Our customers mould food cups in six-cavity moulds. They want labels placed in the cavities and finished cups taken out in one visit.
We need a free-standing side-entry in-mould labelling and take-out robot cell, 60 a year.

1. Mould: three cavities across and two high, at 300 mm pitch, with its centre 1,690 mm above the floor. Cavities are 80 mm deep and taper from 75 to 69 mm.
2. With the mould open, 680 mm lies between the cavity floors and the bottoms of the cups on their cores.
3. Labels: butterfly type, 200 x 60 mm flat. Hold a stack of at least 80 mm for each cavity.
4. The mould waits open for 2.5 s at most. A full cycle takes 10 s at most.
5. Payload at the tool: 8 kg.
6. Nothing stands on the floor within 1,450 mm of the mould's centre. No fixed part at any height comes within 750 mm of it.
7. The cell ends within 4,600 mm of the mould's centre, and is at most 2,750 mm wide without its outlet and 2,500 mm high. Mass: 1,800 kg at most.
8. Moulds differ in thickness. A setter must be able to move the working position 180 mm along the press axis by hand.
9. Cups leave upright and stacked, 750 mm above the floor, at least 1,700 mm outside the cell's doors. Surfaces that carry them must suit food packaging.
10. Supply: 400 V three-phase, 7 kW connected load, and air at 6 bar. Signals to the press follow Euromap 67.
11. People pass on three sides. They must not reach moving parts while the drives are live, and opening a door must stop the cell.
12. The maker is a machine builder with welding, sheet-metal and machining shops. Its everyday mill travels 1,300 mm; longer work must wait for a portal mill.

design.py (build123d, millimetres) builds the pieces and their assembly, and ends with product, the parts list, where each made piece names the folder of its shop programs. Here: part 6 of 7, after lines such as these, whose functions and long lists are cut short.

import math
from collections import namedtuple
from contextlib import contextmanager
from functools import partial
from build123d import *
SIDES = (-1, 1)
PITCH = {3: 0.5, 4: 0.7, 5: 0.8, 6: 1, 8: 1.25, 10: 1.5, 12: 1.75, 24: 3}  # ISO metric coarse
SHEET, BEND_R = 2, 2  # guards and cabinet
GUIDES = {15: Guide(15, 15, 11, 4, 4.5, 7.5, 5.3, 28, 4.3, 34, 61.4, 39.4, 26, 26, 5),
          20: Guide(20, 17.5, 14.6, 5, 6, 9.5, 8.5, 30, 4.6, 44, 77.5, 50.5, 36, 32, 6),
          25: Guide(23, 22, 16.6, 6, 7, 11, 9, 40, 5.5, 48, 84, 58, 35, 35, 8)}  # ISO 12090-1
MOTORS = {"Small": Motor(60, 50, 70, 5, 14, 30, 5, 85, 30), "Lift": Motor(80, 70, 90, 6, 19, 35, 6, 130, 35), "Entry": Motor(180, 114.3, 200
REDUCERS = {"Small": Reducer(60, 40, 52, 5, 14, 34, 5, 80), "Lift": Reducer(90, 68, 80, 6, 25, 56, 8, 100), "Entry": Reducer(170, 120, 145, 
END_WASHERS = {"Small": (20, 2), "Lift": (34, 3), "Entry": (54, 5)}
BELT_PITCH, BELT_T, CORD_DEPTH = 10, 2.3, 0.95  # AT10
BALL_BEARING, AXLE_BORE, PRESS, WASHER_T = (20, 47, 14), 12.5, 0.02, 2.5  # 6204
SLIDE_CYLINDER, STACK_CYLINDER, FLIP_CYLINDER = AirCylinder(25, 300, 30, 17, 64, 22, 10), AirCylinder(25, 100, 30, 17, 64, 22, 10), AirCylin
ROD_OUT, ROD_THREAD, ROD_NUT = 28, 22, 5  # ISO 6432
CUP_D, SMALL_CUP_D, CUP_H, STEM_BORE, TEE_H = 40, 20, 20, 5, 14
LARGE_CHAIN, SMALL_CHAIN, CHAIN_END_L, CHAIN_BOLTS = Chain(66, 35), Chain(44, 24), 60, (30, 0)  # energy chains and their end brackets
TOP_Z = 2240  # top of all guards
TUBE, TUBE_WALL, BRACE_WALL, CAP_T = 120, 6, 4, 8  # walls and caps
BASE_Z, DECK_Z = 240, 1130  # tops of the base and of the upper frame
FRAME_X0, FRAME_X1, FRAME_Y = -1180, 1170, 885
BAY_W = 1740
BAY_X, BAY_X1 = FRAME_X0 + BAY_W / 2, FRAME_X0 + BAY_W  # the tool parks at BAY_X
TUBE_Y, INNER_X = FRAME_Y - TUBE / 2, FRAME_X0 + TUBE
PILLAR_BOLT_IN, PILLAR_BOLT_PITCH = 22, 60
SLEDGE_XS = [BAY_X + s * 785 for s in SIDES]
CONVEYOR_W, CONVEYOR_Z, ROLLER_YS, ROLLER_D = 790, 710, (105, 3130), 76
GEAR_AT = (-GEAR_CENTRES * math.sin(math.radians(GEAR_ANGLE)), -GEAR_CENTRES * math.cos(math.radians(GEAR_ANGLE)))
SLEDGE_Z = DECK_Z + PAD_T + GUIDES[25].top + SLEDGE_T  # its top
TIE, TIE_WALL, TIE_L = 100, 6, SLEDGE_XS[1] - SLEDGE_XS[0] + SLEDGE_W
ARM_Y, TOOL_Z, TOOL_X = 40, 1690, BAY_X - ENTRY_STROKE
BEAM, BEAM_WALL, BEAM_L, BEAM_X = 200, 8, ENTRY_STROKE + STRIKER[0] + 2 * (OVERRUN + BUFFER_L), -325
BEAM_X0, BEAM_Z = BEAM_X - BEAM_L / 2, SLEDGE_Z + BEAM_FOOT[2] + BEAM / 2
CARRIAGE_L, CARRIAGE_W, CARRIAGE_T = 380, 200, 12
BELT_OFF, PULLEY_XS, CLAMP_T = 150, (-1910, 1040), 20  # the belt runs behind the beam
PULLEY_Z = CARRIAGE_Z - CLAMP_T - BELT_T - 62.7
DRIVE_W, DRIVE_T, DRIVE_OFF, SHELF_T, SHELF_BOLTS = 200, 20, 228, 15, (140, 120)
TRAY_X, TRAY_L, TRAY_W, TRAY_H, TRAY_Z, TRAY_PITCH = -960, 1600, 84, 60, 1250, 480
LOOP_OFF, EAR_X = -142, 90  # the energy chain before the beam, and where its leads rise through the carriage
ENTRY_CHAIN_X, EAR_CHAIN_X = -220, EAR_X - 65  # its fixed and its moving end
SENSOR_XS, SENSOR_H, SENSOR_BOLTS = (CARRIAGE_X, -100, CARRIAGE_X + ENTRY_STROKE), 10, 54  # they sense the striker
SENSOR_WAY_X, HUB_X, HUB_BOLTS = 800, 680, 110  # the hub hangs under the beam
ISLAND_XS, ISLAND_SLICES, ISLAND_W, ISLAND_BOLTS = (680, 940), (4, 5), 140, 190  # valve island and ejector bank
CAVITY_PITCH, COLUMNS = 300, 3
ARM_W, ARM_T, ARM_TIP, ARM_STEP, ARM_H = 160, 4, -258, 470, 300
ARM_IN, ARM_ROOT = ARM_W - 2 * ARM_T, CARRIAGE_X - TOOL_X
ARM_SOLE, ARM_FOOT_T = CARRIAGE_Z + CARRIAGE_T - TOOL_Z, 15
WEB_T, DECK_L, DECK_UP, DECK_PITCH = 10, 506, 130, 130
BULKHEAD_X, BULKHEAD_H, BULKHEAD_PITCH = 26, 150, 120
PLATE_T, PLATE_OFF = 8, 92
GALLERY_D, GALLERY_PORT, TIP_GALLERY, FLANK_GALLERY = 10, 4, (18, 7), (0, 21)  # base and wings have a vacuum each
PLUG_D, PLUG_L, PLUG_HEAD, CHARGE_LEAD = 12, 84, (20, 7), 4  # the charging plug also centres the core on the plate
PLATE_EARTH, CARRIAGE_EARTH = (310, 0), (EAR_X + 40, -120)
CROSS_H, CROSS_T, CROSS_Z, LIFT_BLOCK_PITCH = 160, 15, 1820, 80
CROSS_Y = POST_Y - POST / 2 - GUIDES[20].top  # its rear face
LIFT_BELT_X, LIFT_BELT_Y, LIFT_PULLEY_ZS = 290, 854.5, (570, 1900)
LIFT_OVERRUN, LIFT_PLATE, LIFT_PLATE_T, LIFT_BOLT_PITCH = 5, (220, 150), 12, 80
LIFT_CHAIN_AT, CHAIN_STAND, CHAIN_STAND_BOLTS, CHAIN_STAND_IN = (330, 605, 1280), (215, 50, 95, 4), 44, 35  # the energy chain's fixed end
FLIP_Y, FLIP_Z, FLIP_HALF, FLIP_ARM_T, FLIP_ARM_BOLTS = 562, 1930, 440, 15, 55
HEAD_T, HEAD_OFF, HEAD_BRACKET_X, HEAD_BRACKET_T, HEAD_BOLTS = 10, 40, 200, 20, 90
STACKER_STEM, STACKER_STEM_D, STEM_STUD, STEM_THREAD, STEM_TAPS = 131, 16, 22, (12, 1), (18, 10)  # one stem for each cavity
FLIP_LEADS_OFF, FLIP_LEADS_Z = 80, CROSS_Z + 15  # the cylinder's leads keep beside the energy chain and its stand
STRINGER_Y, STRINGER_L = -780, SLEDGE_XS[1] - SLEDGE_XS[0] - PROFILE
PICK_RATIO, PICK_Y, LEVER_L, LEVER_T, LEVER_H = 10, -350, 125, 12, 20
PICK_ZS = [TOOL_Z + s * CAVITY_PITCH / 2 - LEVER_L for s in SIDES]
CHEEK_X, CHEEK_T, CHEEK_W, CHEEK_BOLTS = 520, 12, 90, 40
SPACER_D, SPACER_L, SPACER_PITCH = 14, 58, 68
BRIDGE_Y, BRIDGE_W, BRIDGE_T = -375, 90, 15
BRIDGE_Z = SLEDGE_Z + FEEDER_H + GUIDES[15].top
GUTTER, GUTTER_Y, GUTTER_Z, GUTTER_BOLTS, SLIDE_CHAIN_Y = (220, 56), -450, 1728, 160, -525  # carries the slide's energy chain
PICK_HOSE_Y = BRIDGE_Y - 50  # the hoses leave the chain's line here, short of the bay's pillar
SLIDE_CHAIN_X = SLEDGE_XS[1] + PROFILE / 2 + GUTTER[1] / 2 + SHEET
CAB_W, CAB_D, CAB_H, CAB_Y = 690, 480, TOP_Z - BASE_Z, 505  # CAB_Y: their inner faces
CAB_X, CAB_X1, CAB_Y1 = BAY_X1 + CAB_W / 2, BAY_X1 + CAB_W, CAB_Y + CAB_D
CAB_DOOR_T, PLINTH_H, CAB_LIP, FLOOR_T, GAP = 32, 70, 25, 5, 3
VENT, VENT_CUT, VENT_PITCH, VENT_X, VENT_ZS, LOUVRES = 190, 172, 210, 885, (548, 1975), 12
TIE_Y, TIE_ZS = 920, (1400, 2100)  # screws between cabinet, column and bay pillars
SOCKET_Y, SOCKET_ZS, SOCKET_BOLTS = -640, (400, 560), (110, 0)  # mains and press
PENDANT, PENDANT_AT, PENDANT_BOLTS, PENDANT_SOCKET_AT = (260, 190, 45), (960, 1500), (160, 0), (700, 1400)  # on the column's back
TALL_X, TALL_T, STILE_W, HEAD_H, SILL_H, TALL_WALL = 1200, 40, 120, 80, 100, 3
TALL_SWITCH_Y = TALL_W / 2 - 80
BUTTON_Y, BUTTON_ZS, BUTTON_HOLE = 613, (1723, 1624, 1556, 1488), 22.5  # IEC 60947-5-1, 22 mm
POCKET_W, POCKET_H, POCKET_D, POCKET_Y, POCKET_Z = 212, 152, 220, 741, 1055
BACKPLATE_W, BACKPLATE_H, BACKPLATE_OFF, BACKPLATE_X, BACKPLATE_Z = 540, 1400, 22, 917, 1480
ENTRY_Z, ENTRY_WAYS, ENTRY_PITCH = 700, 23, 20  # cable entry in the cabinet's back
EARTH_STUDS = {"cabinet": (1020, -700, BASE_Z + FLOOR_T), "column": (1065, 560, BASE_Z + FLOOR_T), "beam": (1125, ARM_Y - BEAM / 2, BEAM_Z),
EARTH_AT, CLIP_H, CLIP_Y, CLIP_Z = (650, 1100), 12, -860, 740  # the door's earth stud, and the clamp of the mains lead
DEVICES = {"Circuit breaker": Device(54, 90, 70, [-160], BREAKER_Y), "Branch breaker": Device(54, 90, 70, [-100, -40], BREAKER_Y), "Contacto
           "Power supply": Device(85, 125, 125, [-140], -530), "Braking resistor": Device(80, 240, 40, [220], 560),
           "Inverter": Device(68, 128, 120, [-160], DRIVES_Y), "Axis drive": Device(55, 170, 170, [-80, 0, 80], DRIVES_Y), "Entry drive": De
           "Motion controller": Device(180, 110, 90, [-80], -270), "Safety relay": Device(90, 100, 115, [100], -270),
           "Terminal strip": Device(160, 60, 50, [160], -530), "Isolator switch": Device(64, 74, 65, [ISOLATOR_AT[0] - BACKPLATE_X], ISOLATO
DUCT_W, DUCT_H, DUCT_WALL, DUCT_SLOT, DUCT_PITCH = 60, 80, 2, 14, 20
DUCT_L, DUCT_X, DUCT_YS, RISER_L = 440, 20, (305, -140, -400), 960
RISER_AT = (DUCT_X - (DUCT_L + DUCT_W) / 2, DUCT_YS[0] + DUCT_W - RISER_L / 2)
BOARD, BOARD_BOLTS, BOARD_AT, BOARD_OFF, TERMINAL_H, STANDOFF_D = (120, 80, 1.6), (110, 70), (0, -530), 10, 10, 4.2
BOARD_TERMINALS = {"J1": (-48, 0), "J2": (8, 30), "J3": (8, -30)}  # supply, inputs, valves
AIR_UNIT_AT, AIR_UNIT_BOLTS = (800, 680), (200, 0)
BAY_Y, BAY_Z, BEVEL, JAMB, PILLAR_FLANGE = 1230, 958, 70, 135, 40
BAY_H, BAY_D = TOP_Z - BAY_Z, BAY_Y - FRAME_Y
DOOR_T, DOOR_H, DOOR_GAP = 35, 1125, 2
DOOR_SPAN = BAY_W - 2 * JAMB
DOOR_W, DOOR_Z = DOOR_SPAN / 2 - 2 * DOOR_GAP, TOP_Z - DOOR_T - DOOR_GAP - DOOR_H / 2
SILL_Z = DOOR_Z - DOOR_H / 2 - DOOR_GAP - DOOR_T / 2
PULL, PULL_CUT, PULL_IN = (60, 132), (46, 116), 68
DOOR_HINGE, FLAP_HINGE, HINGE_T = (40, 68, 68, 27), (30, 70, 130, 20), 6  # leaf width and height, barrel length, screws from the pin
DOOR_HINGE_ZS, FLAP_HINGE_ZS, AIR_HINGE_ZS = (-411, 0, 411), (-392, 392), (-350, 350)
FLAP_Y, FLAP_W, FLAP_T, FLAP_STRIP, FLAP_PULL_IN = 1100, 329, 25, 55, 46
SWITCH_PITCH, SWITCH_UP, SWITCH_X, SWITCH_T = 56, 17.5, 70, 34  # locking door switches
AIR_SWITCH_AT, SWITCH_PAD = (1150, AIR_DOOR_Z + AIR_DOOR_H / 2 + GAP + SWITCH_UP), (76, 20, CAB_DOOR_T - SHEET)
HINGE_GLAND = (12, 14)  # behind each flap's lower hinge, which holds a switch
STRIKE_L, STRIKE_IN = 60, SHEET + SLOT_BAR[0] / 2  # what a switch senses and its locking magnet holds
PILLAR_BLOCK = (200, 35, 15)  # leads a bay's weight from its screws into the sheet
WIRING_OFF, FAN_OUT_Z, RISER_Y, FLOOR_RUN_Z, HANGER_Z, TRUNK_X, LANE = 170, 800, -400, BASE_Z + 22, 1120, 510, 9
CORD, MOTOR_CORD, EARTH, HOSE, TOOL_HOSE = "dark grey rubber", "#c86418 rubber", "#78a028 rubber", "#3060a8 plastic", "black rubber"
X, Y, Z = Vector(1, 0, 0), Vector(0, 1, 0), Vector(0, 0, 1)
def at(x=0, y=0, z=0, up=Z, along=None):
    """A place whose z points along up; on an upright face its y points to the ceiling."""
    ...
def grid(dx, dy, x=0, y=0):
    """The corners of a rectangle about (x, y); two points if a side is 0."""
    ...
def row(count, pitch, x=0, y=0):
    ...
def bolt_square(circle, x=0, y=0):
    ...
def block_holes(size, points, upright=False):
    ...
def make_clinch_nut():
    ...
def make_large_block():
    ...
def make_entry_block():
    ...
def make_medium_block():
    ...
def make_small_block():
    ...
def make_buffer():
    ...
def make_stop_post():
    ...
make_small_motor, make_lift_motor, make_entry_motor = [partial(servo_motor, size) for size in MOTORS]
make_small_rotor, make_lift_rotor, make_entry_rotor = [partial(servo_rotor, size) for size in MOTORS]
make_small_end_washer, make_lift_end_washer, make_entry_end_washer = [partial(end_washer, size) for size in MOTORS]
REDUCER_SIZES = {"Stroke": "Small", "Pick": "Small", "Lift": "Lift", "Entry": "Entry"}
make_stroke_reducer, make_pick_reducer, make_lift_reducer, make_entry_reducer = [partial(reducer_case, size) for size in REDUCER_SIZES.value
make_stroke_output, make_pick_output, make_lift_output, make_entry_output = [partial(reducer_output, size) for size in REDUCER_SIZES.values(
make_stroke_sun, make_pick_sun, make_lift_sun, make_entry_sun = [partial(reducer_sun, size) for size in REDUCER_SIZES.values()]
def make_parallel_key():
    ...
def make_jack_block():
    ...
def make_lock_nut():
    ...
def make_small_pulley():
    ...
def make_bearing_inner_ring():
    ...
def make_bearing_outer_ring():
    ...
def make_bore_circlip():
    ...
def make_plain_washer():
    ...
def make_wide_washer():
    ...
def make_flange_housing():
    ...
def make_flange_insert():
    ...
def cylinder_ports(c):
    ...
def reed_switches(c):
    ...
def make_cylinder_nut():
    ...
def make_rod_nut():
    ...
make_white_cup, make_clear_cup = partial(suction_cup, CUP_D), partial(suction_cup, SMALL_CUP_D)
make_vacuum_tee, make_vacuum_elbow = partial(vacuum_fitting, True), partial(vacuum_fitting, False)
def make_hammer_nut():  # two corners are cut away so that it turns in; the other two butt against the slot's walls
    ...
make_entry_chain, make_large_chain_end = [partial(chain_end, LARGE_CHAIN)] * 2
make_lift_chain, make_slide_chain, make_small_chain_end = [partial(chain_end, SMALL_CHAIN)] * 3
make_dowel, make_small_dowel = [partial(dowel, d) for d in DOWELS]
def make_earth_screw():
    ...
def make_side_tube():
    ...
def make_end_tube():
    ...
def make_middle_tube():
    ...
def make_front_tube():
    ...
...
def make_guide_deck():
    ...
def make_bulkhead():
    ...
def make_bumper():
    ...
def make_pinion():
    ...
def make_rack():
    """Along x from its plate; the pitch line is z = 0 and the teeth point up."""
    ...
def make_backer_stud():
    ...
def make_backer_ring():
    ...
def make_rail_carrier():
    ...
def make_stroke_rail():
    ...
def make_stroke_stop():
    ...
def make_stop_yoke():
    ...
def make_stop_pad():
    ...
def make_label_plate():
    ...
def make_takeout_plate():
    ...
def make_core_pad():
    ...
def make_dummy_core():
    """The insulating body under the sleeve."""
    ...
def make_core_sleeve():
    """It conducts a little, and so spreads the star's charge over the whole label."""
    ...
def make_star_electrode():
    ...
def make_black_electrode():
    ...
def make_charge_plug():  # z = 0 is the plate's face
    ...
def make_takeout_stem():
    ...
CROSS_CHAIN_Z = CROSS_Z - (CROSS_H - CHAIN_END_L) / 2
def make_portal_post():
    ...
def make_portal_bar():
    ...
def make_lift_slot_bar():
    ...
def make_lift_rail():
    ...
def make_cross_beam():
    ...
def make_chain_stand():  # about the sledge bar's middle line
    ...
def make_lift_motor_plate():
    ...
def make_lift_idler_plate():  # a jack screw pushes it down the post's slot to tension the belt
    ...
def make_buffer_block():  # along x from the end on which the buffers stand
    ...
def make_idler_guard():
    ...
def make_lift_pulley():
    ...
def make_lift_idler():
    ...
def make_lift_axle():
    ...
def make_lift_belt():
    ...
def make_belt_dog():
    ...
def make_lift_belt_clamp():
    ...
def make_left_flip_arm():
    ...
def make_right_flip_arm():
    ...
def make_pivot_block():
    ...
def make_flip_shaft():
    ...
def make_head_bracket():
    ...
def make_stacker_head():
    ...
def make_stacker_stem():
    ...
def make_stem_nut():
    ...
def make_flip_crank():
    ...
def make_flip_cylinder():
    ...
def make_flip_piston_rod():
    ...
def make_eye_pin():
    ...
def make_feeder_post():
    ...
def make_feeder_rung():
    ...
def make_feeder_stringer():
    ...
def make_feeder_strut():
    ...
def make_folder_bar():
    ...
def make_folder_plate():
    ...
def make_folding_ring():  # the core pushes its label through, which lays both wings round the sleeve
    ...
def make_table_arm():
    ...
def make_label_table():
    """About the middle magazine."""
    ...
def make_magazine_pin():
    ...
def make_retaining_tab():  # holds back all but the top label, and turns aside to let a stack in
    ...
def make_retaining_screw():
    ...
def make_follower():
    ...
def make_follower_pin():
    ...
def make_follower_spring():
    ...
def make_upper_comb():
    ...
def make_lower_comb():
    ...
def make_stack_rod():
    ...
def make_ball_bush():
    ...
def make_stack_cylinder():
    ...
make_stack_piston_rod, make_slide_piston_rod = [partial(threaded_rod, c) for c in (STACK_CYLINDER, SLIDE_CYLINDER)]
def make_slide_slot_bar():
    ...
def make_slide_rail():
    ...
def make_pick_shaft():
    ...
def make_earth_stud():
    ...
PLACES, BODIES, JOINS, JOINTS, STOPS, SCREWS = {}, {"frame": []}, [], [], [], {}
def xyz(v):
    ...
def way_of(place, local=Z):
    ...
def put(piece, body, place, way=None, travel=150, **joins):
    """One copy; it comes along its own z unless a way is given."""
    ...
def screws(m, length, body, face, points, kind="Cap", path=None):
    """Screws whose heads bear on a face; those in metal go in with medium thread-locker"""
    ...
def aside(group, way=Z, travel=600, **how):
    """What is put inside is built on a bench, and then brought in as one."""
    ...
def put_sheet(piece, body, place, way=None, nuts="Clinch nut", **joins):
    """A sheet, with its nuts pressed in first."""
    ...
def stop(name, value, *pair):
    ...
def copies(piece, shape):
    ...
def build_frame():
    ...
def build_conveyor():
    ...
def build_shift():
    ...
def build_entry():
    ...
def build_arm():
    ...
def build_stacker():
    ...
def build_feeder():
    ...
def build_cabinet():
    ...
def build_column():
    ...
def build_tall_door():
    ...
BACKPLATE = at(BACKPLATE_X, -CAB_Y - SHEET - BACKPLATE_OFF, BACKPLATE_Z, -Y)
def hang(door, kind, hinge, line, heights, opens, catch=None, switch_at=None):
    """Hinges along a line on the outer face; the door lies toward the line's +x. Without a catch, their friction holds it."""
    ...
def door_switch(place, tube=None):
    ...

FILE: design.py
def build_bay(name, s):
    """The front bay (s = -1) or the rear one; x runs to the right as one faces it, y inward."""
    bay, out = at(BAY_X, s * BAY_Y, along=X * -s), Y * s
    seats = {side: bay * at(side * (BAY_W / 2 - PILLAR_BOLT_IN), BAY_D - SHEET, DECK_Z - TUBE / 2, -Y, Z) for side in SIDES}
    with aside(f"{name} bay", out):
        sill = put("Bay sill", "frame", bay * at(-DOOR_SPAN / 2, DOOR_T / 2, SILL_Z))
        pillars = {}
        for piece, side in (("Left pillar", -1), ("Right pillar", 1)):
            corner = bay * Pos(side * BAY_W / 2, 0, BAY_Z)
            pillars[side] = put_sheet(piece, "frame", corner, way_of(bay, X * side), weld=sill)
            put("Pillar block", "frame", seats[side], way_of(bay, X * -side), weld=pillars[side])
            for z, way in ((0, -Z), (BAY_H - SHEET, Z)):
                put("Pillar rim", "frame", corner * (at(z=z) if side < 0 else at(0, 0, z + SHEET, -Z, -X)), way, weld=pillars[side])
        put("Bay header", "frame", bay * at(-DOOR_SPAN / 2, DOOR_T / 2, TOP_Z - DOOR_T / 2), weld=list(pillars.values()))
        put_sheet("Flap strip", "frame", at(FRAME_X0, s * FLAP_Y, BAY_Z + BAY_H / 2, Z * -s), -X, weld=pillars[s])  # spot welds
    for seat in seats.values():
        screws(8, 25, "frame", seat * Pos(0, 0, PILLAR_BLOCK[2]), grid(PILLAR_BOLT_PITCH, 0))
    screws(5, 8, "frame", at(BAY_X1 - SHEET, s * TIE_Y, 0, -X), [(0, z) for z in TIE_ZS])
    for hand, side in (("left", -1), ("right", 1)):
        door, face = f"{name} {hand} door", bay * at(side * DOOR_SPAN / 4, 0, DOOR_Z, -Y, X * -side)
        switch = door_switch(bay * at(side * SWITCH_X, DOOR_T, SILL_Z, Y, X), sill)
        with aside(door, out):
            leaf = put_sheet("Bay door", door, face)
            strike = put("Strike plate", door, bay * at(side * SWITCH_X, DOOR_T, DOOR_Z - DOOR_H / 2 + STRIKE_IN, -Y), -out, weld=leaf)
            put("Bay pane", door, face * at(z=-SHEET, up=-Z), glue=leaf)  # on acrylic foam glazing tape, drawn without thickness
            put("Flush pull", door, face * Pos(DOOR_W / 2 - PULL_IN, 0), snap=leaf)
        pair = hang(door, "Door", DOOR_HINGE, face * Pos(-DOOR_W / 2 - 1, 0), DOOR_HINGE_ZS, 180, [switch, strike])
        stop(door, 0, strike, switch)
        stop(door, 180, *pair)
    flap, line = f"{name} flap", at(FRAME_X0 - FLAP_STRIP - 1, s * FLAP_Y, BAY_Z + BAY_H / 2, out, -X)
    leaf = put_sheet("Flap", flap, line * Pos(1 + FLAP_W / 2, 0))
    hang(flap, "Flap", FLAP_HINGE, line, FLAP_HINGE_ZS, 137, switch_at=s * FLAP_HINGE_ZS[0])
    put("Flush pull", flap, line * Pos(1 + FLAP_W - FLAP_PULL_IN, 0), snap=leaf)


# ---- Cables and hoses
CABLES = []
SLEDGE = "frame shift"
Terminal = namedtuple("Terminal", "x y duct depth foot")


def lead(d, finish, *runs):
    """Runs of (body, corner, corner, ...), bent to 3.2 diameters; from one run to the next it hangs free. The ties along a run are left off"""
    through = []
    for body, *corners in runs:
        corners = [Vector(p) for p in corners]
        ways = [(b - a).normalized() for a, b in zip(corners, corners[1:])]
        marks = [(corners[0], ways[0])]
        for p, a, b in zip(corners[1:], ways, ways[1:]):
            setback = 3.2 * d * math.tan(math.radians(a.get_angle(b)) / 2)
            marks += [(p - a * setback, a), (p + b * setback, b)]
        through += [[body, xyz(p), xyz(way)] for p, way in marks + [(corners[-1], ways[-1])]]
    CABLES.append({"d": d, "finish": finish, "through": through})


def route(start, *moves):
    """Corners from a start; each move sets some of x, y and z anew."""
    corners = [dict(zip("xyz", start))]
    for move in moves:
        corners.append({**corners[-1], **move})
    return [tuple(p.values()) for p in corners]


def front_terminal(name, dx=0, dy=0):
    unit = DEVICES[name]
    return (BACKPLATE * Pos(unit.xs[0] + dx, unit.y + dy, unit.depth)).position


def terminal(name, side, dx=0, k=0):
    """On a device's top (side 1) or underside (-1): x, y, the duct that it faces, and the device's depth."""
    unit = DEVICES[name]
    duct = min((y for y in DUCT_YS if side * (y - unit.y) > 0), key=lambda y: abs(y - unit.y))
    return Terminal(unit.xs[k] + dx, unit.y + side * unit.h / 2, duct, min(unit.depth, DUCT_H), None)


def board_terminal(name, dx):
    x, y = BOARD_TERMINALS[name]
    return Terminal(BOARD_AT[0] + x + dx, BOARD_AT[1] + y, DUCT_YS[2], DUCT_H, BOARD_OFF + BOARD[2] + TERMINAL_H)


def ducted(a, b=None):
    """Corners from a terminal through the ducts to another, or down the riser and out of its foot."""
    ends = [a, b] if b else [a]
    z = 44 if any(end.foot for end in ends) else 16 + 7 * len(CABLES) % (min(end.depth for end in ends) - 22)
    stubs = [[(end.x, end.y, end.foot)] * bool(end.foot) + [(end.x, end.y, z), (end.x, end.duct, z)] for end in ends]
    if not b:
        corners = stubs[0] + [(RISER_AT[0], y, z) for y in (a.duct, FAN_OUT_Z - BACKPLATE_Z)]
    elif (a.x, a.duct) == (b.x, b.duct):
        corners = stubs[0][:-1] + stubs[1][-2::-1]
    else:
        corners = stubs[0] + [(RISER_AT[0], end.duct, z) for end in ends if a.duct != b.duct] + stubs[1][::-1]
    return [(BACKPLATE * Pos(*p)).position for p in corners]


WIRING_Y = BACKPLATE.position.Y - WIRING_OFF


def link(d, a, b):
    lead(d, CORD, ("frame", *ducted(a, b)))


def outlet(start, way, *moves):
    """From a terminal, or from the end of a list of corners, out through one way of the cable entry."""
    corners = ducted(start) if isinstance(start, Terminal) else start
    forward = [dict(y=WIRING_Y)] * (round(Vector(corners[-1]).Y - WIRING_Y) != 0)
    return ("frame", *corners[:-1], *route(corners[-1], *forward, dict(x=row(ENTRY_WAYS, ENTRY_PITCH, VENT_X)[way][0], z=ENTRY_Z), dict(y=RISER_Y), *moves))


def energy_chain(c, fixed, moving):
    """Between two (body, bracket); the links are drawn as one round strand"""
    ends = [(body, *[(place * Pos(CHAIN_END_L / 2 + x, 0, c.h / 2 + 1)).position for x in xs]) for (body, place), xs in ((fixed, (0, 10)), (moving, (10, 0)))]
    lead(c.h - 4, "black plastic", *ends)


controller, relay = partial(terminal, "Motion controller", -1), partial(terminal, "Safety relay", -1)


def wire_cabinet():
    hinge_x, inside, strip, earths = BAY_X1 + 90, SHEET - CAB_Y1, partial(terminal, "Terminal strip", 1), partial(front_terminal, "Terminal strip")
    pole = front_terminal("Isolator switch", 0, -29)  # the incoming lead keeps out of the ducts
    lead(12, CORD, ("frame", *route((BAY_X1, SOCKET_Y, SOCKET_ZS[0]), dict(x=hinge_x), dict(y=CLIP_Y), dict(x=BAY_X1 + SHEET + CLIP_H, z=CLIP_Z - 100), dict(z=CLIP_Z + 100),
                                    dict(x=pole.X, y=WIRING_Y - 60), dict(z=pole.Z)), pole))
    lead(4, EARTH, ("frame", *route(earths(-70), dict(y=WIRING_Y - 40))), ("cabinet door", *route((EARTH_AT[0], inside + 4.5, EARTH_AT[1] - 22), dict(z=EARTH_AT[1] - 50))[::-1]))
    lead(4, EARTH, ("frame", *route(earths(-70, -15), dict(y=SOCKET_Y + 14), dict(z=SOCKET_ZS[0]), dict(x=BAY_X1))))
    for k, (x, _) in enumerate(grid(VENT_PITCH, 0, VENT_X)):
        lead(4, CORD, ("frame", *route(earths(10 * k - 55), dict(y=WIRING_Y - 40))),
             ("cabinet door", *route((x, 42 - CAB_Y1, VENT_ZS[0] + 60), dict(z=VENT_ZS[0] + 110 + 6 * k), dict(x=hinge_x + 30))[::-1]))
    breaker, branch, contactor = [partial(terminal, name, -1) for name in ("Circuit breaker", "Branch breaker", "Contactor")]
    drives = [partial(terminal, "Inverter"), *[partial(terminal, "Axis drive", k=k) for k in range(3)], partial(terminal, "Entry drive")]
    link(8, terminal("Isolator switch", 1, -8), breaker())
    link(8, breaker(20), contactor(-20))
    link(8, contactor(20), contactor(0, 1))
    link(8, contactor(-20, 1), branch(20, 1))
    link(8, contactor(20, 1), drives[-1](1, -40))
    link(8, drives[-1](1, 40), terminal("Braking resistor", -1))
    link(6, breaker(-20), branch(-20))
    link(6, branch(20), terminal("Power supply", 1, -20))
    link(6, terminal("Power supply", 1, 20), strip(-60))
    for unit in drives[:-1]:
        link(6, branch(0, 1), unit(1))
    for k, (unit, before) in enumerate(zip(drives, [partial(terminal, "Motion controller"), *drives])):
        link(5, before(-1, 20), unit(-1, -20))  # EtherCAT and 24 V
        link(4, terminal("Safety relay", 1, 20 * k - 40), unit(1, 20))  # quick stop, and safe torque off in two channels
    for k in range(2):
        link(4, terminal("Safety relay", 1, 20 * k), contactor(0, k))  # coil and mirror contact
    for dx, load in ((-40, controller(-80)), (-20, board_terminal("J1", 4)), (0, relay(-40))):
        link(5, strip(dx), load)
    link(6, controller(80), board_terminal("J2", -8))
    link(5, terminal("Safety relay", 1, -40), terminal("Motion controller", 1, 80))
    for start, s in ((controller(-60), -1), (relay(-20), 1)):
        *corners, foot = ducted(start)
        lead(8, CORD, ("frame", *corners, *route(foot, dict(y=WIRING_Y - 30), dict(z=SOCKET_ZS[1] + 6 * s), dict(y=SOCKET_Y), dict(x=BAY_X1))))


def wire_earths():
    """Cabinet, column, frame and beam each have a wire from the earth terminals to the lug of their own stud."""
    def strip(x):
        return front_terminal("Terminal strip", x - BACKPLATE_X - DEVICES["Terminal strip"].xs[0], -15)

    x, y, z = EARTH_STUDS["cabinet"]
    lead(4, EARTH, ("frame", *route(strip(x), dict(y=y - 60), dict(z=z + 4.5), dict(y=y - 22))))
    for name, way in (("column", 20), ("frame", 22)):
        x, y, z = EARTH_STUDS[name]
        lead(4, EARTH, outlet([strip(x)], way, dict(z=z + 4.5), dict(y=y - 22)))
    x, y, z = EARTH_STUDS["beam"]
    lead(4, EARTH, outlet([strip(x)], 21), (SLEDGE, (x, y - 4.5, HANGER_Z), (x, y - 4.5, z - 22)))


def wire_guards():
    down = dict(z=FLOOR_RUN_Z)
    box = (BAY_X + CONVEYOR_W / 2 - 5, ROLLER_YS[0] + GEAR_AT[0] - 135, CONVEYOR_Z + GEAR_AT[1] - 35)
    lead(8, CORD, outlet(terminal("Inverter", -1), 0, down, dict(y=-30), dict(x=BAY_X1 - 60), dict(y=box[1], z=box[2]), dict(x=box[0])))
    for s, way in zip(SIDES, (11, 12)):
        y, z = s * (BAY_Y - DOOR_T - 7), SILL_Z + 10
        lead(5, CORD, outlet(relay(), way, dict(z=DECK_Z - TUBE - 10 + 3 * s), dict(x=BAY_X1 - TUBE - 4), dict(y=s * FLAP_Y), dict(y=y, z=z), dict(x=BAY_X + SWITCH_X + 38)))
        lead(5, CORD, ("frame", (BAY_X + SWITCH_X - 38, y, z), (BAY_X - SWITCH_X + 38, y, z)))
        lead(5, CORD, ("frame", *route((BAY_X - SWITCH_X - 38, y, z), dict(x=INNER_X), dict(z=BAY_Z - 22), dict(x=FRAME_X0 - FLAP_STRIP - 1 + FLAP_HINGE[3], y=s * (FLAP_Y - 40)),
                                       dict(z=BAY_Z + BAY_H / 2 + FLAP_HINGE_ZS[0]), dict(y=s * (FLAP_Y - HINGE_GLAND[1])))))
    lead(5, CORD, outlet(relay(20), 15, dict(x=TALL_X - TALL_T - 7), dict(z=TOP_Z - HEAD_H + 10), dict(y=TALL_SWITCH_Y - 38)))
    lead(5, CORD, outlet(relay(20), 18, down, dict(y=CAB_Y1 - 90), dict(x=CAB_X1 - 25), dict(z=AIR_SWITCH_AT[1]), dict(y=CAB_Y1 - 50), dict(x=AIR_SWITCH_AT[0] + 38)))
    back = CAB_X1 - SHEET - 46
    for start, way, z in ((relay(40), 14, BUTTON_ZS[0]), (controller(40), 13, BUTTON_ZS[3])):
        lead(6, CORD, outlet(start, way, down, dict(y=CAB_Y + 135 - 8 * way), dict(x=back - 40), dict(z=z), dict(y=BUTTON_Y), dict(x=back)))
    for upper, lower in zip(BUTTON_ZS[1:], BUTTON_ZS[2:]):
        lead(4, CORD, ("frame", *route((back, BUTTON_Y, lower + 14), dict(x=back - 20), dict(z=upper - 14), dict(x=back))))
    for start, way, y in ((relay(40), 16, POCKET_Y - 40), (controller(60), 17, POCKET_Y)):  # the generator's supply and its trigger
        lead(6, CORD, outlet(start, way, down, dict(y=y), dict(z=POCKET_Z + 50), dict(x=CAB_X1 - SHEET - POCKET_D + 10)))
    coil = Vector(*AIR_UNIT_AT, BASE_Z + FLOOR_T) + (60, -22, 215)
    lead(5, CORD, outlet(relay(-20), 7, down, dict(y=CAB_Y), dict(x=coil.X, z=coil.Z), dict(y=coil.Y)))
    x, z = PENDANT_SOCKET_AT
    for start, way, s in ((controller(20), 10, -1), (relay(40), 19, 1)):
        lead(6, CORD, outlet(start, way, down, dict(y=CAB_Y - 100 + 4 * s), dict(x=x - 60 + 4 * s), dict(y=CAB_Y1 - 70), dict(z=z - 4 * s), dict(x=x), dict(y=CAB_Y1 - 14)))
    side = PENDANT_AT[0] - PENDANT[0] / 2
    lead(8, CORD, ("frame", *route((x, CAB_Y1 + 60, z), dict(y=CAB_Y1 + 100), dict(z=PENDANT_AT[1]), dict(x=side - 50, y=CAB_Y1 + 32), dict(x=side))))  # 5 m long


FRONT_Y = ARM_Y - BEAM / 2


def port(bank, slice_, dz=0):
    """On the valve island (0) or the ejector bank (1)."""
    return (row(ISLAND_SLICES[bank], ISLAND_W / ISLAND_SLICES[bank], ISLAND_XS[bank])[slice_][0], FRONT_Y - 70, BEAM_Z + dz)


def wire_sledge():
    def riser(x, y=FRONT_Y - 16, z=BEAM_Z - 55):
        return (SLEDGE, (x, y, HANGER_Z), (x, y, z))

    m, top = MOTORS["Entry"], BEAM_Z + BEAM / 2
    socket = (PULLEY_XS[1] - 14, ARM_Y + DRIVE_OFF + REDUCERS["Entry"].length + m.body - 19, PULLEY_Z - m.flange / 2 - 12)
    unit = DEVICES["Entry drive"]  # its motor's cable drops in front of the ducts, apart from the signals
    drop = route((BACKPLATE * Pos(unit.xs[0] - 20, unit.y - unit.h / 2, WIRING_OFF)).position, dict(z=FAN_OUT_Z))
    lead(14, MOTOR_CORD, outlet(drop, 9), (SLEDGE, *route(socket, dict(x=920), dict(z=HANGER_Z + 40), dict(y=0))[::-1]))
    sockets = top - BEAM - 36
    lead(7, CORD, outlet(controller(-20), 4), riser(HUB_X, ARM_Y - 18, sockets))
    z, round_middle = top + SENSOR_H / 2, [dict(x=SENSOR_XS[1] - 120), dict(x=SENSOR_XS[1] - 40, y=ARM_Y - 42), dict(x=SENSOR_XS[1] + 40), dict(x=SENSOR_XS[1] + 120, y=ARM_Y - 1.5)]
    for k, (x, s, dy, moves) in enumerate(zip(SENSOR_XS, (1, 1, -1), (-1.5, 1.5, 0), (round_middle, [], []))):
        lead(3, CORD, (SLEDGE, *route((x + 20 * s, ARM_Y + dy, z), *moves, dict(x=SENSOR_WAY_X - 1.3 * s), dict(z=sockets - 20), dict(x=HUB_X + 26 * k - 26, y=ARM_Y + 18), dict(z=sockets))))
    lead(6, CORD, outlet(board_terminal("J3", 12), 6), riser(ISLAND_XS[0] - 30))
    lead(6, CORD, outlet(controller(), 5), riser(ISLAND_XS[0] - 60))
    lead(7, CORD, outlet(controller(-40), 8), riser(ISLAND_XS[1] - 30))
    supply = Vector(*AIR_UNIT_AT, BASE_Z + FLOOR_T) + (90, 0, 160)
    lead(10, HOSE, ("frame", *route(supply, dict(x=supply.X + 45), dict(y=CAB_Y - 100))), riser(ISLAND_XS[0] + 30))
    lead(10, HOSE, (SLEDGE, *route(riser(ISLAND_XS[0] + 70)[2], dict(z=BEAM_Z - 135), dict(x=ISLAND_XS[1] - 70), dict(z=BEAM_Z - 55))))


def wire_arm():
    """Six leads lie side by side in the energy chain, rise through the carriage and run on inside the arm."""
    def on_tool(body, *corners):
        return (body, *[Vector(TOOL_X, ARM_Y, TOOL_Z) + p for p in corners])

    def lane(k):
        return LOOP_OFF + LANE * (k - 2.5)

    def tray_(k):
        return dict(y=ARM_Y + lane(k)), dict(x=ENTRY_CHAIN_X - CHAIN_END_L / 2)

    def ear(k):
        return route((ARM_ROOT + EAR_CHAIN_X - CHAIN_END_L / 2, lane(k), ARM_SOLE - CARRIAGE_T - 20), dict(x=ARM_ROOT + EAR_X))

    def arm(k, y, *moves, start=None):
        *corners, last = start or ear(k)
        return on_tool("entry", *corners, *route(last, dict(z=ARM_SOLE + 40), dict(x=ARM_ROOT + 45 - 10 * k, z=-100), dict(y=y), *moves))

    floor, pitch, tees = dict(z=TRAY_Z + SHEET + 20), CAVITY_PITCH, PLATE_OFF - TEE_H
    energy_chain(LARGE_CHAIN, (SLEDGE, PLACES["Entry chain"][0]), ("entry", PLACES["Large chain end"][0]))
    socket_x = BULKHEAD_X + REDUCERS["Small"].length + MOTORS["Small"].body - 4
    lead(8, TOOL_HOSE, outlet(terminal("Axis drive", -1, 0, 2), 3), (SLEDGE, *route((590, ARM_Y + lane(0), HANGER_Z), floor, tray_(0)[1])),
         arm(0, 42, dict(x=ARM_STEP, z=0), dict(x=socket_x)))
    for k, s, body, (dx, dz) in ((1, -1, "tool stroke", TIP_GALLERY), (2, -1, "tool stroke", FLANK_GALLERY), (3, 1, "takeout stroke", (0, 0))):
        z, turn = pitch / 2 + dz, -pitch - 54 - dx - dz
        behind_plate = dict(x=turn), dict(x=-pitch - 8 - dz / 2, z=75 - z), dict(z=z - 75), dict(x=turn, z=z)
        lead(6, TOOL_HOSE, (SLEDGE, *route(port(1, k + 1, 25), dict(y=FRONT_Y - 100), floor, *tray_(k))),
             arm(k, s * 12 * k, dict(x=680, z=-50 - dz), dict(y=s * 100)),
             on_tool(body, *route((pitch + 110, s * 100, 35 - z), dict(x=pitch + 55, y=s * tees, z=-z), *behind_plate, dict(x=pitch + dx))))
    behind, (plug, _) = PLATE_OFF - 3.5, PLUG_HEAD
    z = pitch / 2 - 4
    generator = route((CAB_X1 - SHEET - POCKET_D + 10, POCKET_Y + 40, POCKET_Z + 50), dict(x=820), dict(y=CAB_Y))
    lead(CHARGE_LEAD, TOOL_HOSE, ("frame", *generator), (SLEDGE, *route((820, ARM_Y + lane(4), HANGER_Z), floor, tray_(4)[1])), arm(4, -42, dict(x=680, z=-40), dict(y=-100)),
         on_tool("tool stroke", *route((pitch + 110, -100, 45 - z), dict(x=pitch + 55, y=-behind, z=-z), dict(x=pitch + plug / 2 - 1))))
    for x, _ in row(COLUMNS - 1, pitch):
        for s in SIDES:
            lead(CHARGE_LEAD, TOOL_HOSE, on_tool("tool stroke", *[(x + end * ((pitch - plug) / 2 + 1), -behind, s * z) for end in SIDES]))
    lead(CHARGE_LEAD, TOOL_HOSE, on_tool("tool stroke", *route((1 - pitch - plug / 2, -behind, -z), dict(x=-pitch - 26), dict(z=z), dict(x=1 - pitch - plug / 2))))
    (x, y, z), lug = EARTH_STUDS["beam"], (ARM_ROOT + CARRIAGE_EARTH[0] - 18, lane(5), ARM_SOLE + 3.5)
    lead(4, EARTH, (SLEDGE, *route((x, y - 4.5, z - 22), floor, dict(x=x - 80, y=ARM_Y + lane(5)), tray_(5)[1])), on_tool("entry", *ear(5), (ARM_ROOT + EAR_X, *lug[1:]), lug))
    for k, s, body in ((5, -1, "tool stroke"), (6, 1, "takeout stroke")):
        lead(4, TOOL_HOSE, arm(k, s * 56, dict(x=680, z=-15), dict(y=s * 100), start=[Vector(lug) + (4, 0, 3)]),
             on_tool(body, *route((pitch + 110, s * behind, PLATE_EARTH[1]), dict(x=PLATE_EARTH[0] + 18))))


def cylinder_ends(c, place):
    """Its two ports and its two reed switches."""
    return ([(place * Pos(c.cap_d / 2 + 16, 0, z)).position for _, z in cylinder_ports(c)],
            [(place * Pos(5, -c.bore / 2 - 6, z)).position for _, z in reed_switches(c)])


def reed_jumper(body, reeds):
    along = (reeds[1] - reeds[0]).normalized() * 13
    lead(3, CORD, (body, reeds[0] - X * 5 + along, reeds[1] - X * 5 - along))


def wire_feeder():
    def gutter(k):
        return dict(z=SLEDGE_Z + 20), dict(x=SLIDE_CHAIN_X + LANE * (k - 1)), dict(y=SLIDE_CHAIN_Y - 70), dict(z=GUTTER_Z + 14), dict(y=SLIDE_CHAIN_Y + CHAIN_END_L / 2)

    def bridge(k, x, *moves):
        y, z = BRIDGE_Y - 56 - 7 * k, BRIDGE_Z + BRIDGE_T + 14
        turn = dict(y=PICK_HOSE_Y if k else y, z=z + LANE * k)
        return (slide, *route((SLIDE_CHAIN_X + LANE * (k - 1), BRIDGE_Y + CHAIN_END_L / 2, z), turn, dict(x=x, y=y), *moves))

    slide, pitch = "label slide", CAVITY_PITCH
    energy_chain(SMALL_CHAIN, (SLEDGE, PLACES["Slide chain"][0]), (slide, PLACES["Small chain end"][1]))
    x, z = BAY_X + CHEEK_X + CHEEK_T + SPACER_L + WEB_T + REDUCERS["Small"].length + MOTORS["Small"].body - 19, PICK_ZS[1] - 54
    lead(8, MOTOR_CORD, outlet(terminal("Axis drive", -1), 1), (SLEDGE, *route((590, -210, HANGER_Z), *gutter(0))), bridge(0, 410, dict(z=z - 40), dict(x=x, y=PICK_Y), dict(z=z)))
    for k, (body, z) in enumerate(zip(("lower pick", "label pick"), PICK_ZS)):
        # Between the levers the hose keeps to the shaft, clear of the folding rings.
        loops = [move for x in (BAY_X + pitch, BAY_X) for move in (dict(x=x + 45), dict(z=z + LEVER_L), dict(x=x - 45), dict(z=z))]
        lead(6, HOSE, (SLEDGE, *route(port(1, 1, 20 * k - 25), dict(y=-190 - 8 * k), *gutter(k + 1))),
             bridge(k + 1, BAY_X + CHEEK_X + 30, dict(z=z + 10), dict(x=BAY_X + CHEEK_X - 10)),
             (body, *route((BAY_X + 400, PICK_Y - 16 - TEE_H, z), *loops, dict(x=BAY_X - pitch + 45), dict(z=z + LEVER_L), dict(x=BAY_X - pitch))))
    ports, reeds = cylinder_ends(SLIDE_CYLINDER, PLACES["Slide cylinder"][0])
    for k, end in enumerate(ports + reeds[:1]):
        lead(*((6, HOSE) if k < 2 else (4, CORD)), (SLEDGE, *route(port(0, 0, 25 - 25 * k), dict(y=-160 - 8 * k), dict(x=SLEDGE_XS[1] - 7 * k), dict(z=end.Z + 2 * LANE), dict(y=end.Y)), end))
    reed_jumper(SLEDGE, reeds)
    ports, reeds = cylinder_ends(STACK_CYLINDER, PLACES["Stack cylinder"][0])
    for k, end in enumerate(ports + reeds[:1]):
        lead(*((6, HOSE) if k < 2 else (4, CORD)), (SLEDGE, *route(port(0, 1, 25 - 25 * k), dict(y=-190 - 8 * k), dict(z=1440 - 8 * k), dict(x=TRUNK_X), dict(y=STRINGER_Y),
                                                                  dict(x=ports[0].X + 22 + 7 * k), dict(y=end.Y), dict(z=end.Z)), end))
    reed_jumper(SLEDGE, reeds)

def wire_stacker():
    m, lift = MOTORS["Lift"], "stacker lift"
    socket_y = FRAME_Y + LIFT_PLATE_T + REDUCERS["Lift"].length + m.body - 19
    lead(9, MOTOR_CORD, outlet(terminal("Axis drive", -1, 0, 1), 2),
         (SLEDGE, *route((600, 0, HANGER_Z + 40), dict(y=680), dict(z=SLEDGE_Z + 10), dict(x=SLEDGE_XS[1]), dict(y=FRAME_Y - 30), dict(z=SLEDGE_Z + TIE + 20),
                         dict(y=socket_y), dict(x=LIFT_BELT_X), dict(z=LIFT_PULLEY_ZS[1] - m.flange / 2 - 24))))

    def lane(k):
        return LIFT_CHAIN_AT[0] + LANE * (k - 1.5)

    def hanger(start, k):
        """Under the beam to the fixed end of the energy chain."""
        return (SLEDGE, *route(start, dict(y=-160 - 8 * k), dict(z=SLEDGE_Z - 65 - 8 * k), dict(y=300 + 8 * k), dict(z=SLEDGE_Z + 130), dict(x=lane(k)),
                               dict(y=LIFT_CHAIN_AT[1] + 14), dict(z=LIFT_CHAIN_AT[2] - CHAIN_END_L / 2)))

    def cross_beam(k, *moves):
        return (lift, *route((lane(k), CROSS_Y - CROSS_T - 14, CROSS_CHAIN_Z - CHAIN_END_L / 2), *moves))

    energy_chain(SMALL_CHAIN, (SLEDGE, PLACES["Lift chain"][0]), (lift, PLACES["Small chain end"][0]))
    ports, reeds = cylinder_ends(FLIP_CYLINDER, PLACES["Flip cylinder"][0])
    for k, end in enumerate(ports + reeds[:1]):
        beside, level = dict(x=lane(k) - FLIP_LEADS_OFF), dict(z=FLIP_LEADS_Z + LANE * k)
        lead(*((6, HOSE) if k < 2 else (4, CORD)), hanger(port(0, 2, 25 * k - 25), k), cross_beam(k, level, beside, dict(y=735)),
             ("flip cylinder", *route(end, beside, level, dict(y=645))[::-1]))
    reed_jumper("flip cylinder", reeds)
    pitch = CAVITY_PITCH
    lead(6, HOSE, hanger(port(1, 0, -25), 3), cross_beam(3, dict(z=FLIP_Z - 70), dict(y=710), dict(x=BAY_X + FLIP_HALF - 30)),
         ("stacker flip", *route((BAY_X + pitch + 60, FLIP_Y + 20, FLIP_Z - 30), dict(y=FLIP_Y - HEAD_OFF - HEAD_T - WASHER_T + STEM_STUD + TEE_H), dict(z=FLIP_Z - pitch / 2),
                                 dict(x=BAY_X - pitch - 40), dict(z=FLIP_Z + pitch / 2), dict(x=BAY_X + pitch))))


GREY, DARK, BLACK = "#b4b4b4 paint", "#333333 paint", "#262626 paint"
STEEL, DC01, ALU, PROFILE_ALU, STAINLESS = "mild steel S235", "steel DC01", "aluminium 6061-T6", "aluminium 6063-T6", "stainless steel 304"
SHEET_ALU, POM = "aluminium 5052-H32", "acetal (POM)"
LAMINATE = "aluminium 7075-T6"


def made(material, finish, *names, **more):
    return {name: {"folder": name.lower().replace(" ", "_"), "material": material, "finish": finish, **more} for name in names}


def bought(what, material, finish, grams, *threads, **more):
    return {"bought": what, "material": material, "finish": finish, "grams": grams, **({"threads": sum(threads, [])} if threads else {}), **more}


def thread(male, m, z0, z1, points=((0, 0),), face=Location(), pitch=None):
    return [{"male": male, "d": m, "pitch": pitch or PITCH[m], "from": xyz((face * Pos(x, y, z0)).position), "to": xyz((face * Pos(x, y, z1)).position)} for x, y in points]


male, female = partial(thread, True), partial(thread, False)


def servo_pieces(size, rating, grams):
    m, (d, t) = MOTORS[size], END_WASHERS[size]
    what = f"AC servo motor {rating}, 400 V, 3000 rpm, flange {m.flange}, multi-turn absolute encoder"
    return {f"{size} motor": bought(what, "aluminium", BLACK, round(0.72 * grams)), f"{size} rotor": bought(what, "steel", "ground steel", round(0.28 * grams)),
            f"{size} end washer": bought(f"shaft end washer {d} x {t} for M{REDUCERS[size].m}", "steel", "zinc steel", round(0.0058 * d * d * t))}


def reducer_pieces(axis, ratio, grams, bearings=""):
    r, m = REDUCERS[REDUCER_SIZES[axis]], MOTORS[REDUCER_SIZES[axis]]
    what = f"planetary reducer {r.d}, {ratio}:1, sealed, keyed shaft {r.shaft}, keyed input bore {m.shaft}{bearings}"
    return {f"{axis} reducer": bought(what, "steel", "aluminium", round(0.68 * grams), female(r.m, 0, -2 * r.m, bolt_square(r.circle)), female(m.m, -r.length, 4 * m.m - r.length, bolt_square(m.circle))),
            f"{axis} output": bought(what, "steel", "ground steel", round(0.27 * grams), female(r.m, r.shaft_l, r.shaft_l - 3 * r.m)),
            f"{axis} sun": bought(what, "steel", "ground steel", round(0.05 * grams))}


def bought_rail(size, length):
    return bought(f"profile rail {size}, {length} long", "bearing steel", "ground steel", round(length * {15: 1.45, 20: 2.21, 25: 3.21}[size]))


def bought_block(size, rating, grams, kind=""):
    g = GUIDES[size]
    return bought(f"ball carriage for profile rail {size}, sealed, preloaded, {rating} kN{kind}", "bearing steel", "ground steel", grams, female(g.m, g.top, g.top - g.deep, block_holes(size, [(0, 0)])))


def cylinder_pieces(name, c, grams, by_tail=False):
    what, end = f"round air cylinder {c.bore} x {c.stroke}, ISO 6432, cushioned, with flow controls and two 24 V reed switches, 295 N at 6 bar", -c.dead - c.stroke
    return {f"{name} cylinder": bought(what, "aluminium", "aluminium", grams, male(c.nose, *((end, end - 22) if by_tail else (0, 22)), pitch=1.5)),
            f"{name} piston rod": bought(what, "stainless steel", "chrome", round(0.75 * grams), male(c.rod, ROD_OUT, ROD_OUT + ROD_THREAD, pitch=1.25))}


def bought_belt(p, centres, form):
    length = round(2 * centres + p.teeth * BELT_PITCH)
    return bought(f"timing belt AT10, {p.belt} wide, {form}, {length} long, steel cords", "TPU", "dark grey plastic", round(0.0058 * p.belt * length), flexible=True)


def bought_chain(c, radius, length):
    """Its fixed bracket is the piece; the links are drawn among the cables"""
    return {"bought": f"energy chain {c.w} x {c.h}, bend radius {radius}, {length} long, with its fixed end bracket", "material": "PA6-GF30", "finish": "black plastic"}

if __name__ == "__main__":
    build_frame()
    build_conveyor()
    build_shift()
    build_entry()
    build_arm()
    build_stacker()
    build_feeder()
    build_column()
    build_tall_door()
    build_cabinet()
    build_bay("front", -1)
    build_bay("rear", 1)
    wire_cabinet()
    wire_earths()
    wire_guards()
    wire_sledge()
    wire_arm()
    wire_feeder()
    wire_stacker()

    assembly = Compound(children=[
        *copies("Side tube", make_side_tube()),  # Side tube
        *copies("Front tube", make_front_tube()),  # Front tube
        *copies("Middle tube", make_middle_tube()),  # Middle tube
        *copies("Rear tube", make_rear_tube()),  # Rear tube
        *copies("End tube", make_end_tube()),  # End tube
        *copies("Cross tube", make_cross_tube()),  # Cross tube
        *copies("Tube cap", make_tube_cap()),  # Tube cap
        *copies("Foot plate", make_foot_plate()),  # Foot plate
        *copies("Gusset", make_gusset()),  # Gusset
        *copies("Upright", make_upright()),  # Upright
        *copies("Deck cap", make_deck_cap()),  # Deck cap
        *copies("Rail pad", make_rail_pad()),  # Rail pad
        *copies("Deck tube", make_deck_tube()),  # Deck tube
        *copies("Screw shelf", make_screw_shelf()),  # Screw shelf
        *copies("Earth stud", make_earth_stud()),  # Earth stud
        *copies("Mount pad", make_mount_pad()),  # Mount pad
        *copies("Mount stud", make_mount_stud()),  # Mount stud
        *copies("Mount nut", make_mount_nut()),  # Mount nut
        *copies("Stand rung", make_stand_rung()),  # Stand rung
        *copies("Stand leg", make_stand_leg()),  # Stand leg
        *copies("Stand foot", make_stand_foot()),  # Stand foot
        *copies("Conveyor bed", make_conveyor_bed()),  # Conveyor bed
        *copies("Clinch nut", make_clinch_nut()),  # Clinch nut
        *copies("Hard clinch nut", make_clinch_nut()),  # Hard clinch nut
        *copies("Roller shaft", make_roller_shaft()),  # Roller shaft
        *copies("Roller hub", make_roller_hub()),  # Roller hub
        *copies("Roller tube", make_roller_tube()),  # Roller tube
        *copies("Tail roller", make_tail_roller()),  # Tail roller
        *copies("Tail axle", make_tail_axle()),  # Tail axle
        *copies("Conveyor belt", make_conveyor_belt()),  # Conveyor belt
        *copies("Conveyor side", make_conveyor_side()),  # Conveyor side
        *copies("Hammer nut", make_hammer_nut()),  # Hammer nut
        *copies("Head plate", make_head_plate()),  # Head plate
        *copies("Tail plate", make_tail_plate()),  # Tail plate
        *copies("Flange housing", make_flange_housing()),  # Flange housing
        *copies("Flange insert", make_flange_insert()),  # Flange insert
        *copies("Gearmotor plate", make_gearmotor_plate()),  # Gearmotor plate
        *copies("Gearmotor", make_gearmotor()),  # Gearmotor
        *copies("Gearmotor shaft", make_gearmotor_shaft()),  # Gearmotor shaft
        *copies("Wide washer", make_wide_washer()),  # Wide washer
        *copies("Parallel key", make_parallel_key()),  # Parallel key
        *copies("Small pulley", make_small_pulley()),  # Small pulley
        *copies("Conveyor drive belt", make_conveyor_drive_belt()),  # Conveyor drive belt
        *copies("Guard spacer", make_guard_spacer()),  # Guard spacer
        *copies("Belt guard", make_belt_guard()),  # Belt guard
        *copies("Stand angle", make_stand_angle()),  # Stand angle
        *copies("Outlet tunnel", make_outlet_tunnel()),  # Outlet tunnel
        *copies("Shift rail", make_shift_rail()),  # Shift rail
        *copies("Large block", make_large_block()),  # Large block
        *copies("Stop post", make_stop_post()),  # Stop post
        *copies("Sledge tie", make_sledge_tie()),  # Sledge tie
        *copies("Tie sleeve", make_tie_sleeve()),  # Tie sleeve
        *copies("Sledge bar", make_sledge_bar()),  # Sledge bar
        *copies("Nut lug", make_nut_lug()),  # Nut lug
        *copies("Lead screw", make_lead_screw()),  # Lead screw
        *copies("Lead nut", make_lead_nut()),  # Lead nut
        *copies("Screw support", make_screw_support()),  # Screw support
        *copies("Flanged bush", make_flanged_bush()),  # Flanged bush
        *copies("Handwheel", make_handwheel()),  # Handwheel
        *copies("Clamp lever", make_clamp_lever()),  # Clamp lever
        *copies("Entry beam", make_entry_beam()),  # Entry beam
        *copies("Beam foot", make_beam_foot()),  # Beam foot
        *copies("Rail seat", make_rail_seat()),  # Rail seat
        *copies("Beam end", make_beam_end()),  # Beam end
        *copies("Entry idler plate", make_entry_idler_plate()),  # Entry idler plate
        *copies("Drive pad", make_drive_pad()),  # Drive pad
        *copies("Jack block", make_jack_block()),  # Jack block
        *copies("Grommet", make_grommet()),  # Grommet
        *copies("Entry rail", make_entry_rail()),  # Entry rail
        *copies("Entry block", make_entry_block()),  # Entry block
        *copies("Entry buffer", make_entry_buffer()),  # Entry buffer
        *copies("Cable tray", make_cable_tray()),  # Cable tray
        *copies("Entry chain", make_entry_chain()),  # Entry chain
        *copies("Proximity switch", make_proximity_switch()),  # Proximity switch
        *copies("Sensor hub", make_sensor_hub()),  # Sensor hub
        *copies("Valve island", make_valve_island()),  # Valve island
        *copies("Ejector bank", make_ejector_bank()),  # Ejector bank
        *copies("Entry idler", make_entry_idler()),  # Entry idler
        *copies("Bearing inner ring", make_bearing_inner_ring()),  # Bearing inner ring
        *copies("Bearing outer ring", make_bearing_outer_ring()),  # Bearing outer ring
        *copies("Bore circlip", make_bore_circlip()),  # Bore circlip
        *copies("Entry axle", make_entry_axle()),  # Entry axle
        *copies("Plain washer", make_plain_washer()),  # Plain washer
        *copies("Drive shelf", make_drive_shelf()),  # Drive shelf
        *copies("Drive plate", make_drive_plate()),  # Drive plate
        *copies("Entry reducer", make_entry_reducer()),  # Entry reducer
        *copies("Entry output", make_entry_output()),  # Entry output
        *copies("Entry sun", make_entry_sun()),  # Entry sun
        *copies("Entry motor", make_entry_motor()),  # Entry motor
        *copies("Entry rotor", make_entry_rotor()),  # Entry rotor
        *copies("Entry pulley", make_entry_pulley()),  # Entry pulley
        *copies("Entry end washer", make_entry_end_washer()),  # Entry end washer
        *copies("Entry belt", make_entry_belt()),  # Entry belt
        *copies("Lock nut", make_lock_nut()),  # Lock nut
        *copies("Entry belt clamp", make_entry_belt_clamp()),  # Entry belt clamp
        *copies("Belt spacer", make_belt_spacer()),  # Belt spacer
        *copies("Carriage", make_carriage()),  # Carriage
        *copies("Striker", make_striker()),  # Striker
        *copies("Large chain end", make_large_chain_end()),  # Large chain end
        *copies("Earth screw", make_earth_screw()),  # Earth screw
        *copies("Dowel", make_dowel()),  # Dowel
        *copies("Bulkhead", make_bulkhead()),  # Bulkhead
        *copies("Stroke reducer", make_stroke_reducer()),  # Stroke reducer
        *copies("Stroke output", make_stroke_output()),  # Stroke output
        *copies("Stroke sun", make_stroke_sun()),  # Stroke sun
        *copies("Small motor", make_small_motor()),  # Small motor
        *copies("Small rotor", make_small_rotor()),  # Small rotor
        *copies("Pinion", make_pinion()),  # Pinion
        *copies("Small end washer", make_small_end_washer()),  # Small end washer
        *copies("Arm side", make_arm_side()),  # Arm side
        *copies("Arm foot", make_arm_foot()),  # Arm foot
        *copies("Arm web", make_arm_web()),  # Arm web
        *copies("Root rib", make_root_rib()),  # Root rib
        *copies("Guide deck", make_guide_deck()),  # Guide deck
        *copies("Small block", make_small_block()),  # Small block
        *copies("Stop yoke", make_stop_yoke()),  # Stop yoke
        *copies("Stop pad", make_stop_pad()),  # Stop pad
        *copies("Bumper", make_bumper()),  # Bumper
        *copies("Rack", make_rack()),  # Rack
        *copies("Rail carrier", make_rail_carrier()),  # Rail carrier
        *copies("Small dowel", make_small_dowel()),  # Small dowel
        *copies("Stroke rail", make_stroke_rail()),  # Stroke rail
        *copies("Label plate", make_label_plate()),  # Label plate
        *copies("Charge plug", make_charge_plug()),  # Charge plug
        *copies("Dummy core", make_dummy_core()),  # Dummy core
        *copies("Core pad", make_core_pad()),  # Core pad
        *copies("Core sleeve", make_core_sleeve()),  # Core sleeve
        *copies("Star electrode", make_star_electrode()),  # Star electrode
        *copies("Black electrode", make_black_electrode()),  # Black electrode
        *copies("Vacuum tee", make_vacuum_tee()),  # Vacuum tee
        *copies("Vacuum elbow", make_vacuum_elbow()),  # Vacuum elbow
        *copies("Takeout plate", make_takeout_plate()),  # Takeout plate
        *copies("Takeout stem", make_takeout_stem()),  # Takeout stem
        *copies("Clear cup", make_clear_cup()),  # Clear cup
        *copies("Stroke stop", make_stroke_stop()),  # Stroke stop
        *copies("Backer stud", make_backer_stud()),  # Backer stud
        *copies("Backer ring", make_backer_ring()),  # Backer ring
        *copies("Portal post", make_portal_post()),  # Portal post
        *copies("Lift slot bar", make_lift_slot_bar()),  # Lift slot bar
        *copies("Lift rail", make_lift_rail()),  # Lift rail
        *copies("Medium block", make_medium_block()),  # Medium block
        *copies("Portal bar", make_portal_bar()),  # Portal bar
        *copies("Lift idler plate", make_lift_idler_plate()),  # Lift idler plate
        *copies("Buffer block", make_buffer_block()),  # Buffer block
        *copies("Lift motor plate", make_lift_motor_plate()),  # Lift motor plate
        *copies("Lift idler", make_lift_idler()),  # Lift idler
        *copies("Lift axle", make_lift_axle()),  # Lift axle
        *copies("Lift reducer", make_lift_reducer()),  # Lift reducer
        *copies("Lift output", make_lift_output()),  # Lift output
        *copies("Lift sun", make_lift_sun()),  # Lift sun
        *copies("Lift motor", make_lift_motor()),  # Lift motor
        *copies("Lift rotor", make_lift_rotor()),  # Lift rotor
        *copies("Lift pulley", make_lift_pulley()),  # Lift pulley
        *copies("Lift end washer", make_lift_end_washer()),  # Lift end washer
        *copies("Lift belt", make_lift_belt()),  # Lift belt
        *copies("Idler guard", make_idler_guard()),  # Idler guard
        *copies("Flip shaft", make_flip_shaft()),  # Flip shaft
        *copies("Head bracket", make_head_bracket()),  # Head bracket
        *copies("Stacker head", make_stacker_head()),  # Stacker head
        *copies("Stacker stem", make_stacker_stem()),  # Stacker stem
        *copies("Stem nut", make_stem_nut()),  # Stem nut
        *copies("White cup", make_white_cup()),  # White cup
        *copies("Left flip arm", make_left_flip_arm()),  # Left flip arm
        *copies("Right flip arm", make_right_flip_arm()),  # Right flip arm
        *copies("Cross beam", make_cross_beam()),  # Cross beam
        *copies("Belt dog", make_belt_dog()),  # Belt dog
        *copies("Flip crank", make_flip_crank()),  # Flip crank
        *copies("Pivot block", make_pivot_block()),  # Pivot block
        *copies("Flip cylinder", make_flip_cylinder()),  # Flip cylinder
        *copies("Flip piston rod", make_flip_piston_rod()),  # Flip piston rod
        *copies("Eye pin", make_eye_pin()),  # Eye pin
        *copies("Lift belt clamp", make_lift_belt_clamp()),  # Lift belt clamp
        *copies("Chain stand", make_chain_stand()),  # Chain stand
        *copies("Lift chain", make_lift_chain()),  # Lift chain
        *copies("Small chain end", make_small_chain_end()),  # Small chain end
        *copies("Feeder strut", make_feeder_strut()),  # Feeder strut
        *copies("Feeder stringer", make_feeder_stringer()),  # Feeder stringer
        *copies("Table arm", make_table_arm()),  # Table arm
        *copies("Feeder rung", make_feeder_rung()),  # Feeder rung
        *copies("Slide slot bar", make_slide_slot_bar()),  # Slide slot bar
        *copies("Feeder post", make_feeder_post()),  # Feeder post
        *copies("Slide rail", make_slide_rail()),  # Slide rail
        *copies("Buffer", make_buffer()),  # Buffer
        *copies("Label table", make_label_table()),  # Label table
        *copies("Magazine pin", make_magazine_pin()),  # Magazine pin
        *copies("Lower comb", make_lower_comb()),  # Lower comb
        *copies("Follower spring", make_follower_spring()),  # Follower spring
        *copies("Follower", make_follower()),  # Follower
        *copies("Follower pin", make_follower_pin()),  # Follower pin
        *copies("Stack cylinder", make_stack_cylinder()),  # Stack cylinder
        *copies("Stack piston rod", make_stack_piston_rod()),  # Stack piston rod
        *copies("Cylinder nut", make_cylinder_nut()),  # Cylinder nut
        *copies("Rod nut", make_rod_nut()),  # Rod nut
        *copies("Ball bush", make_ball_bush()),  # Ball bush
        *copies("Stack rod", make_stack_rod()),  # Stack rod
        *copies("Upper comb", make_upper_comb()),  # Upper comb
        *copies("Retaining tab", make_retaining_tab()),  # Retaining tab
        *copies("Retaining screw", make_retaining_screw()),  # Retaining screw
        *copies("Folder bar", make_folder_bar()),  # Folder bar
        *copies("Folder plate", make_folder_plate()),  # Folder plate
        *copies("Folding ring", make_folding_ring()),  # Folding ring
        *copies("Pick shaft", make_pick_shaft()),  # Pick shaft
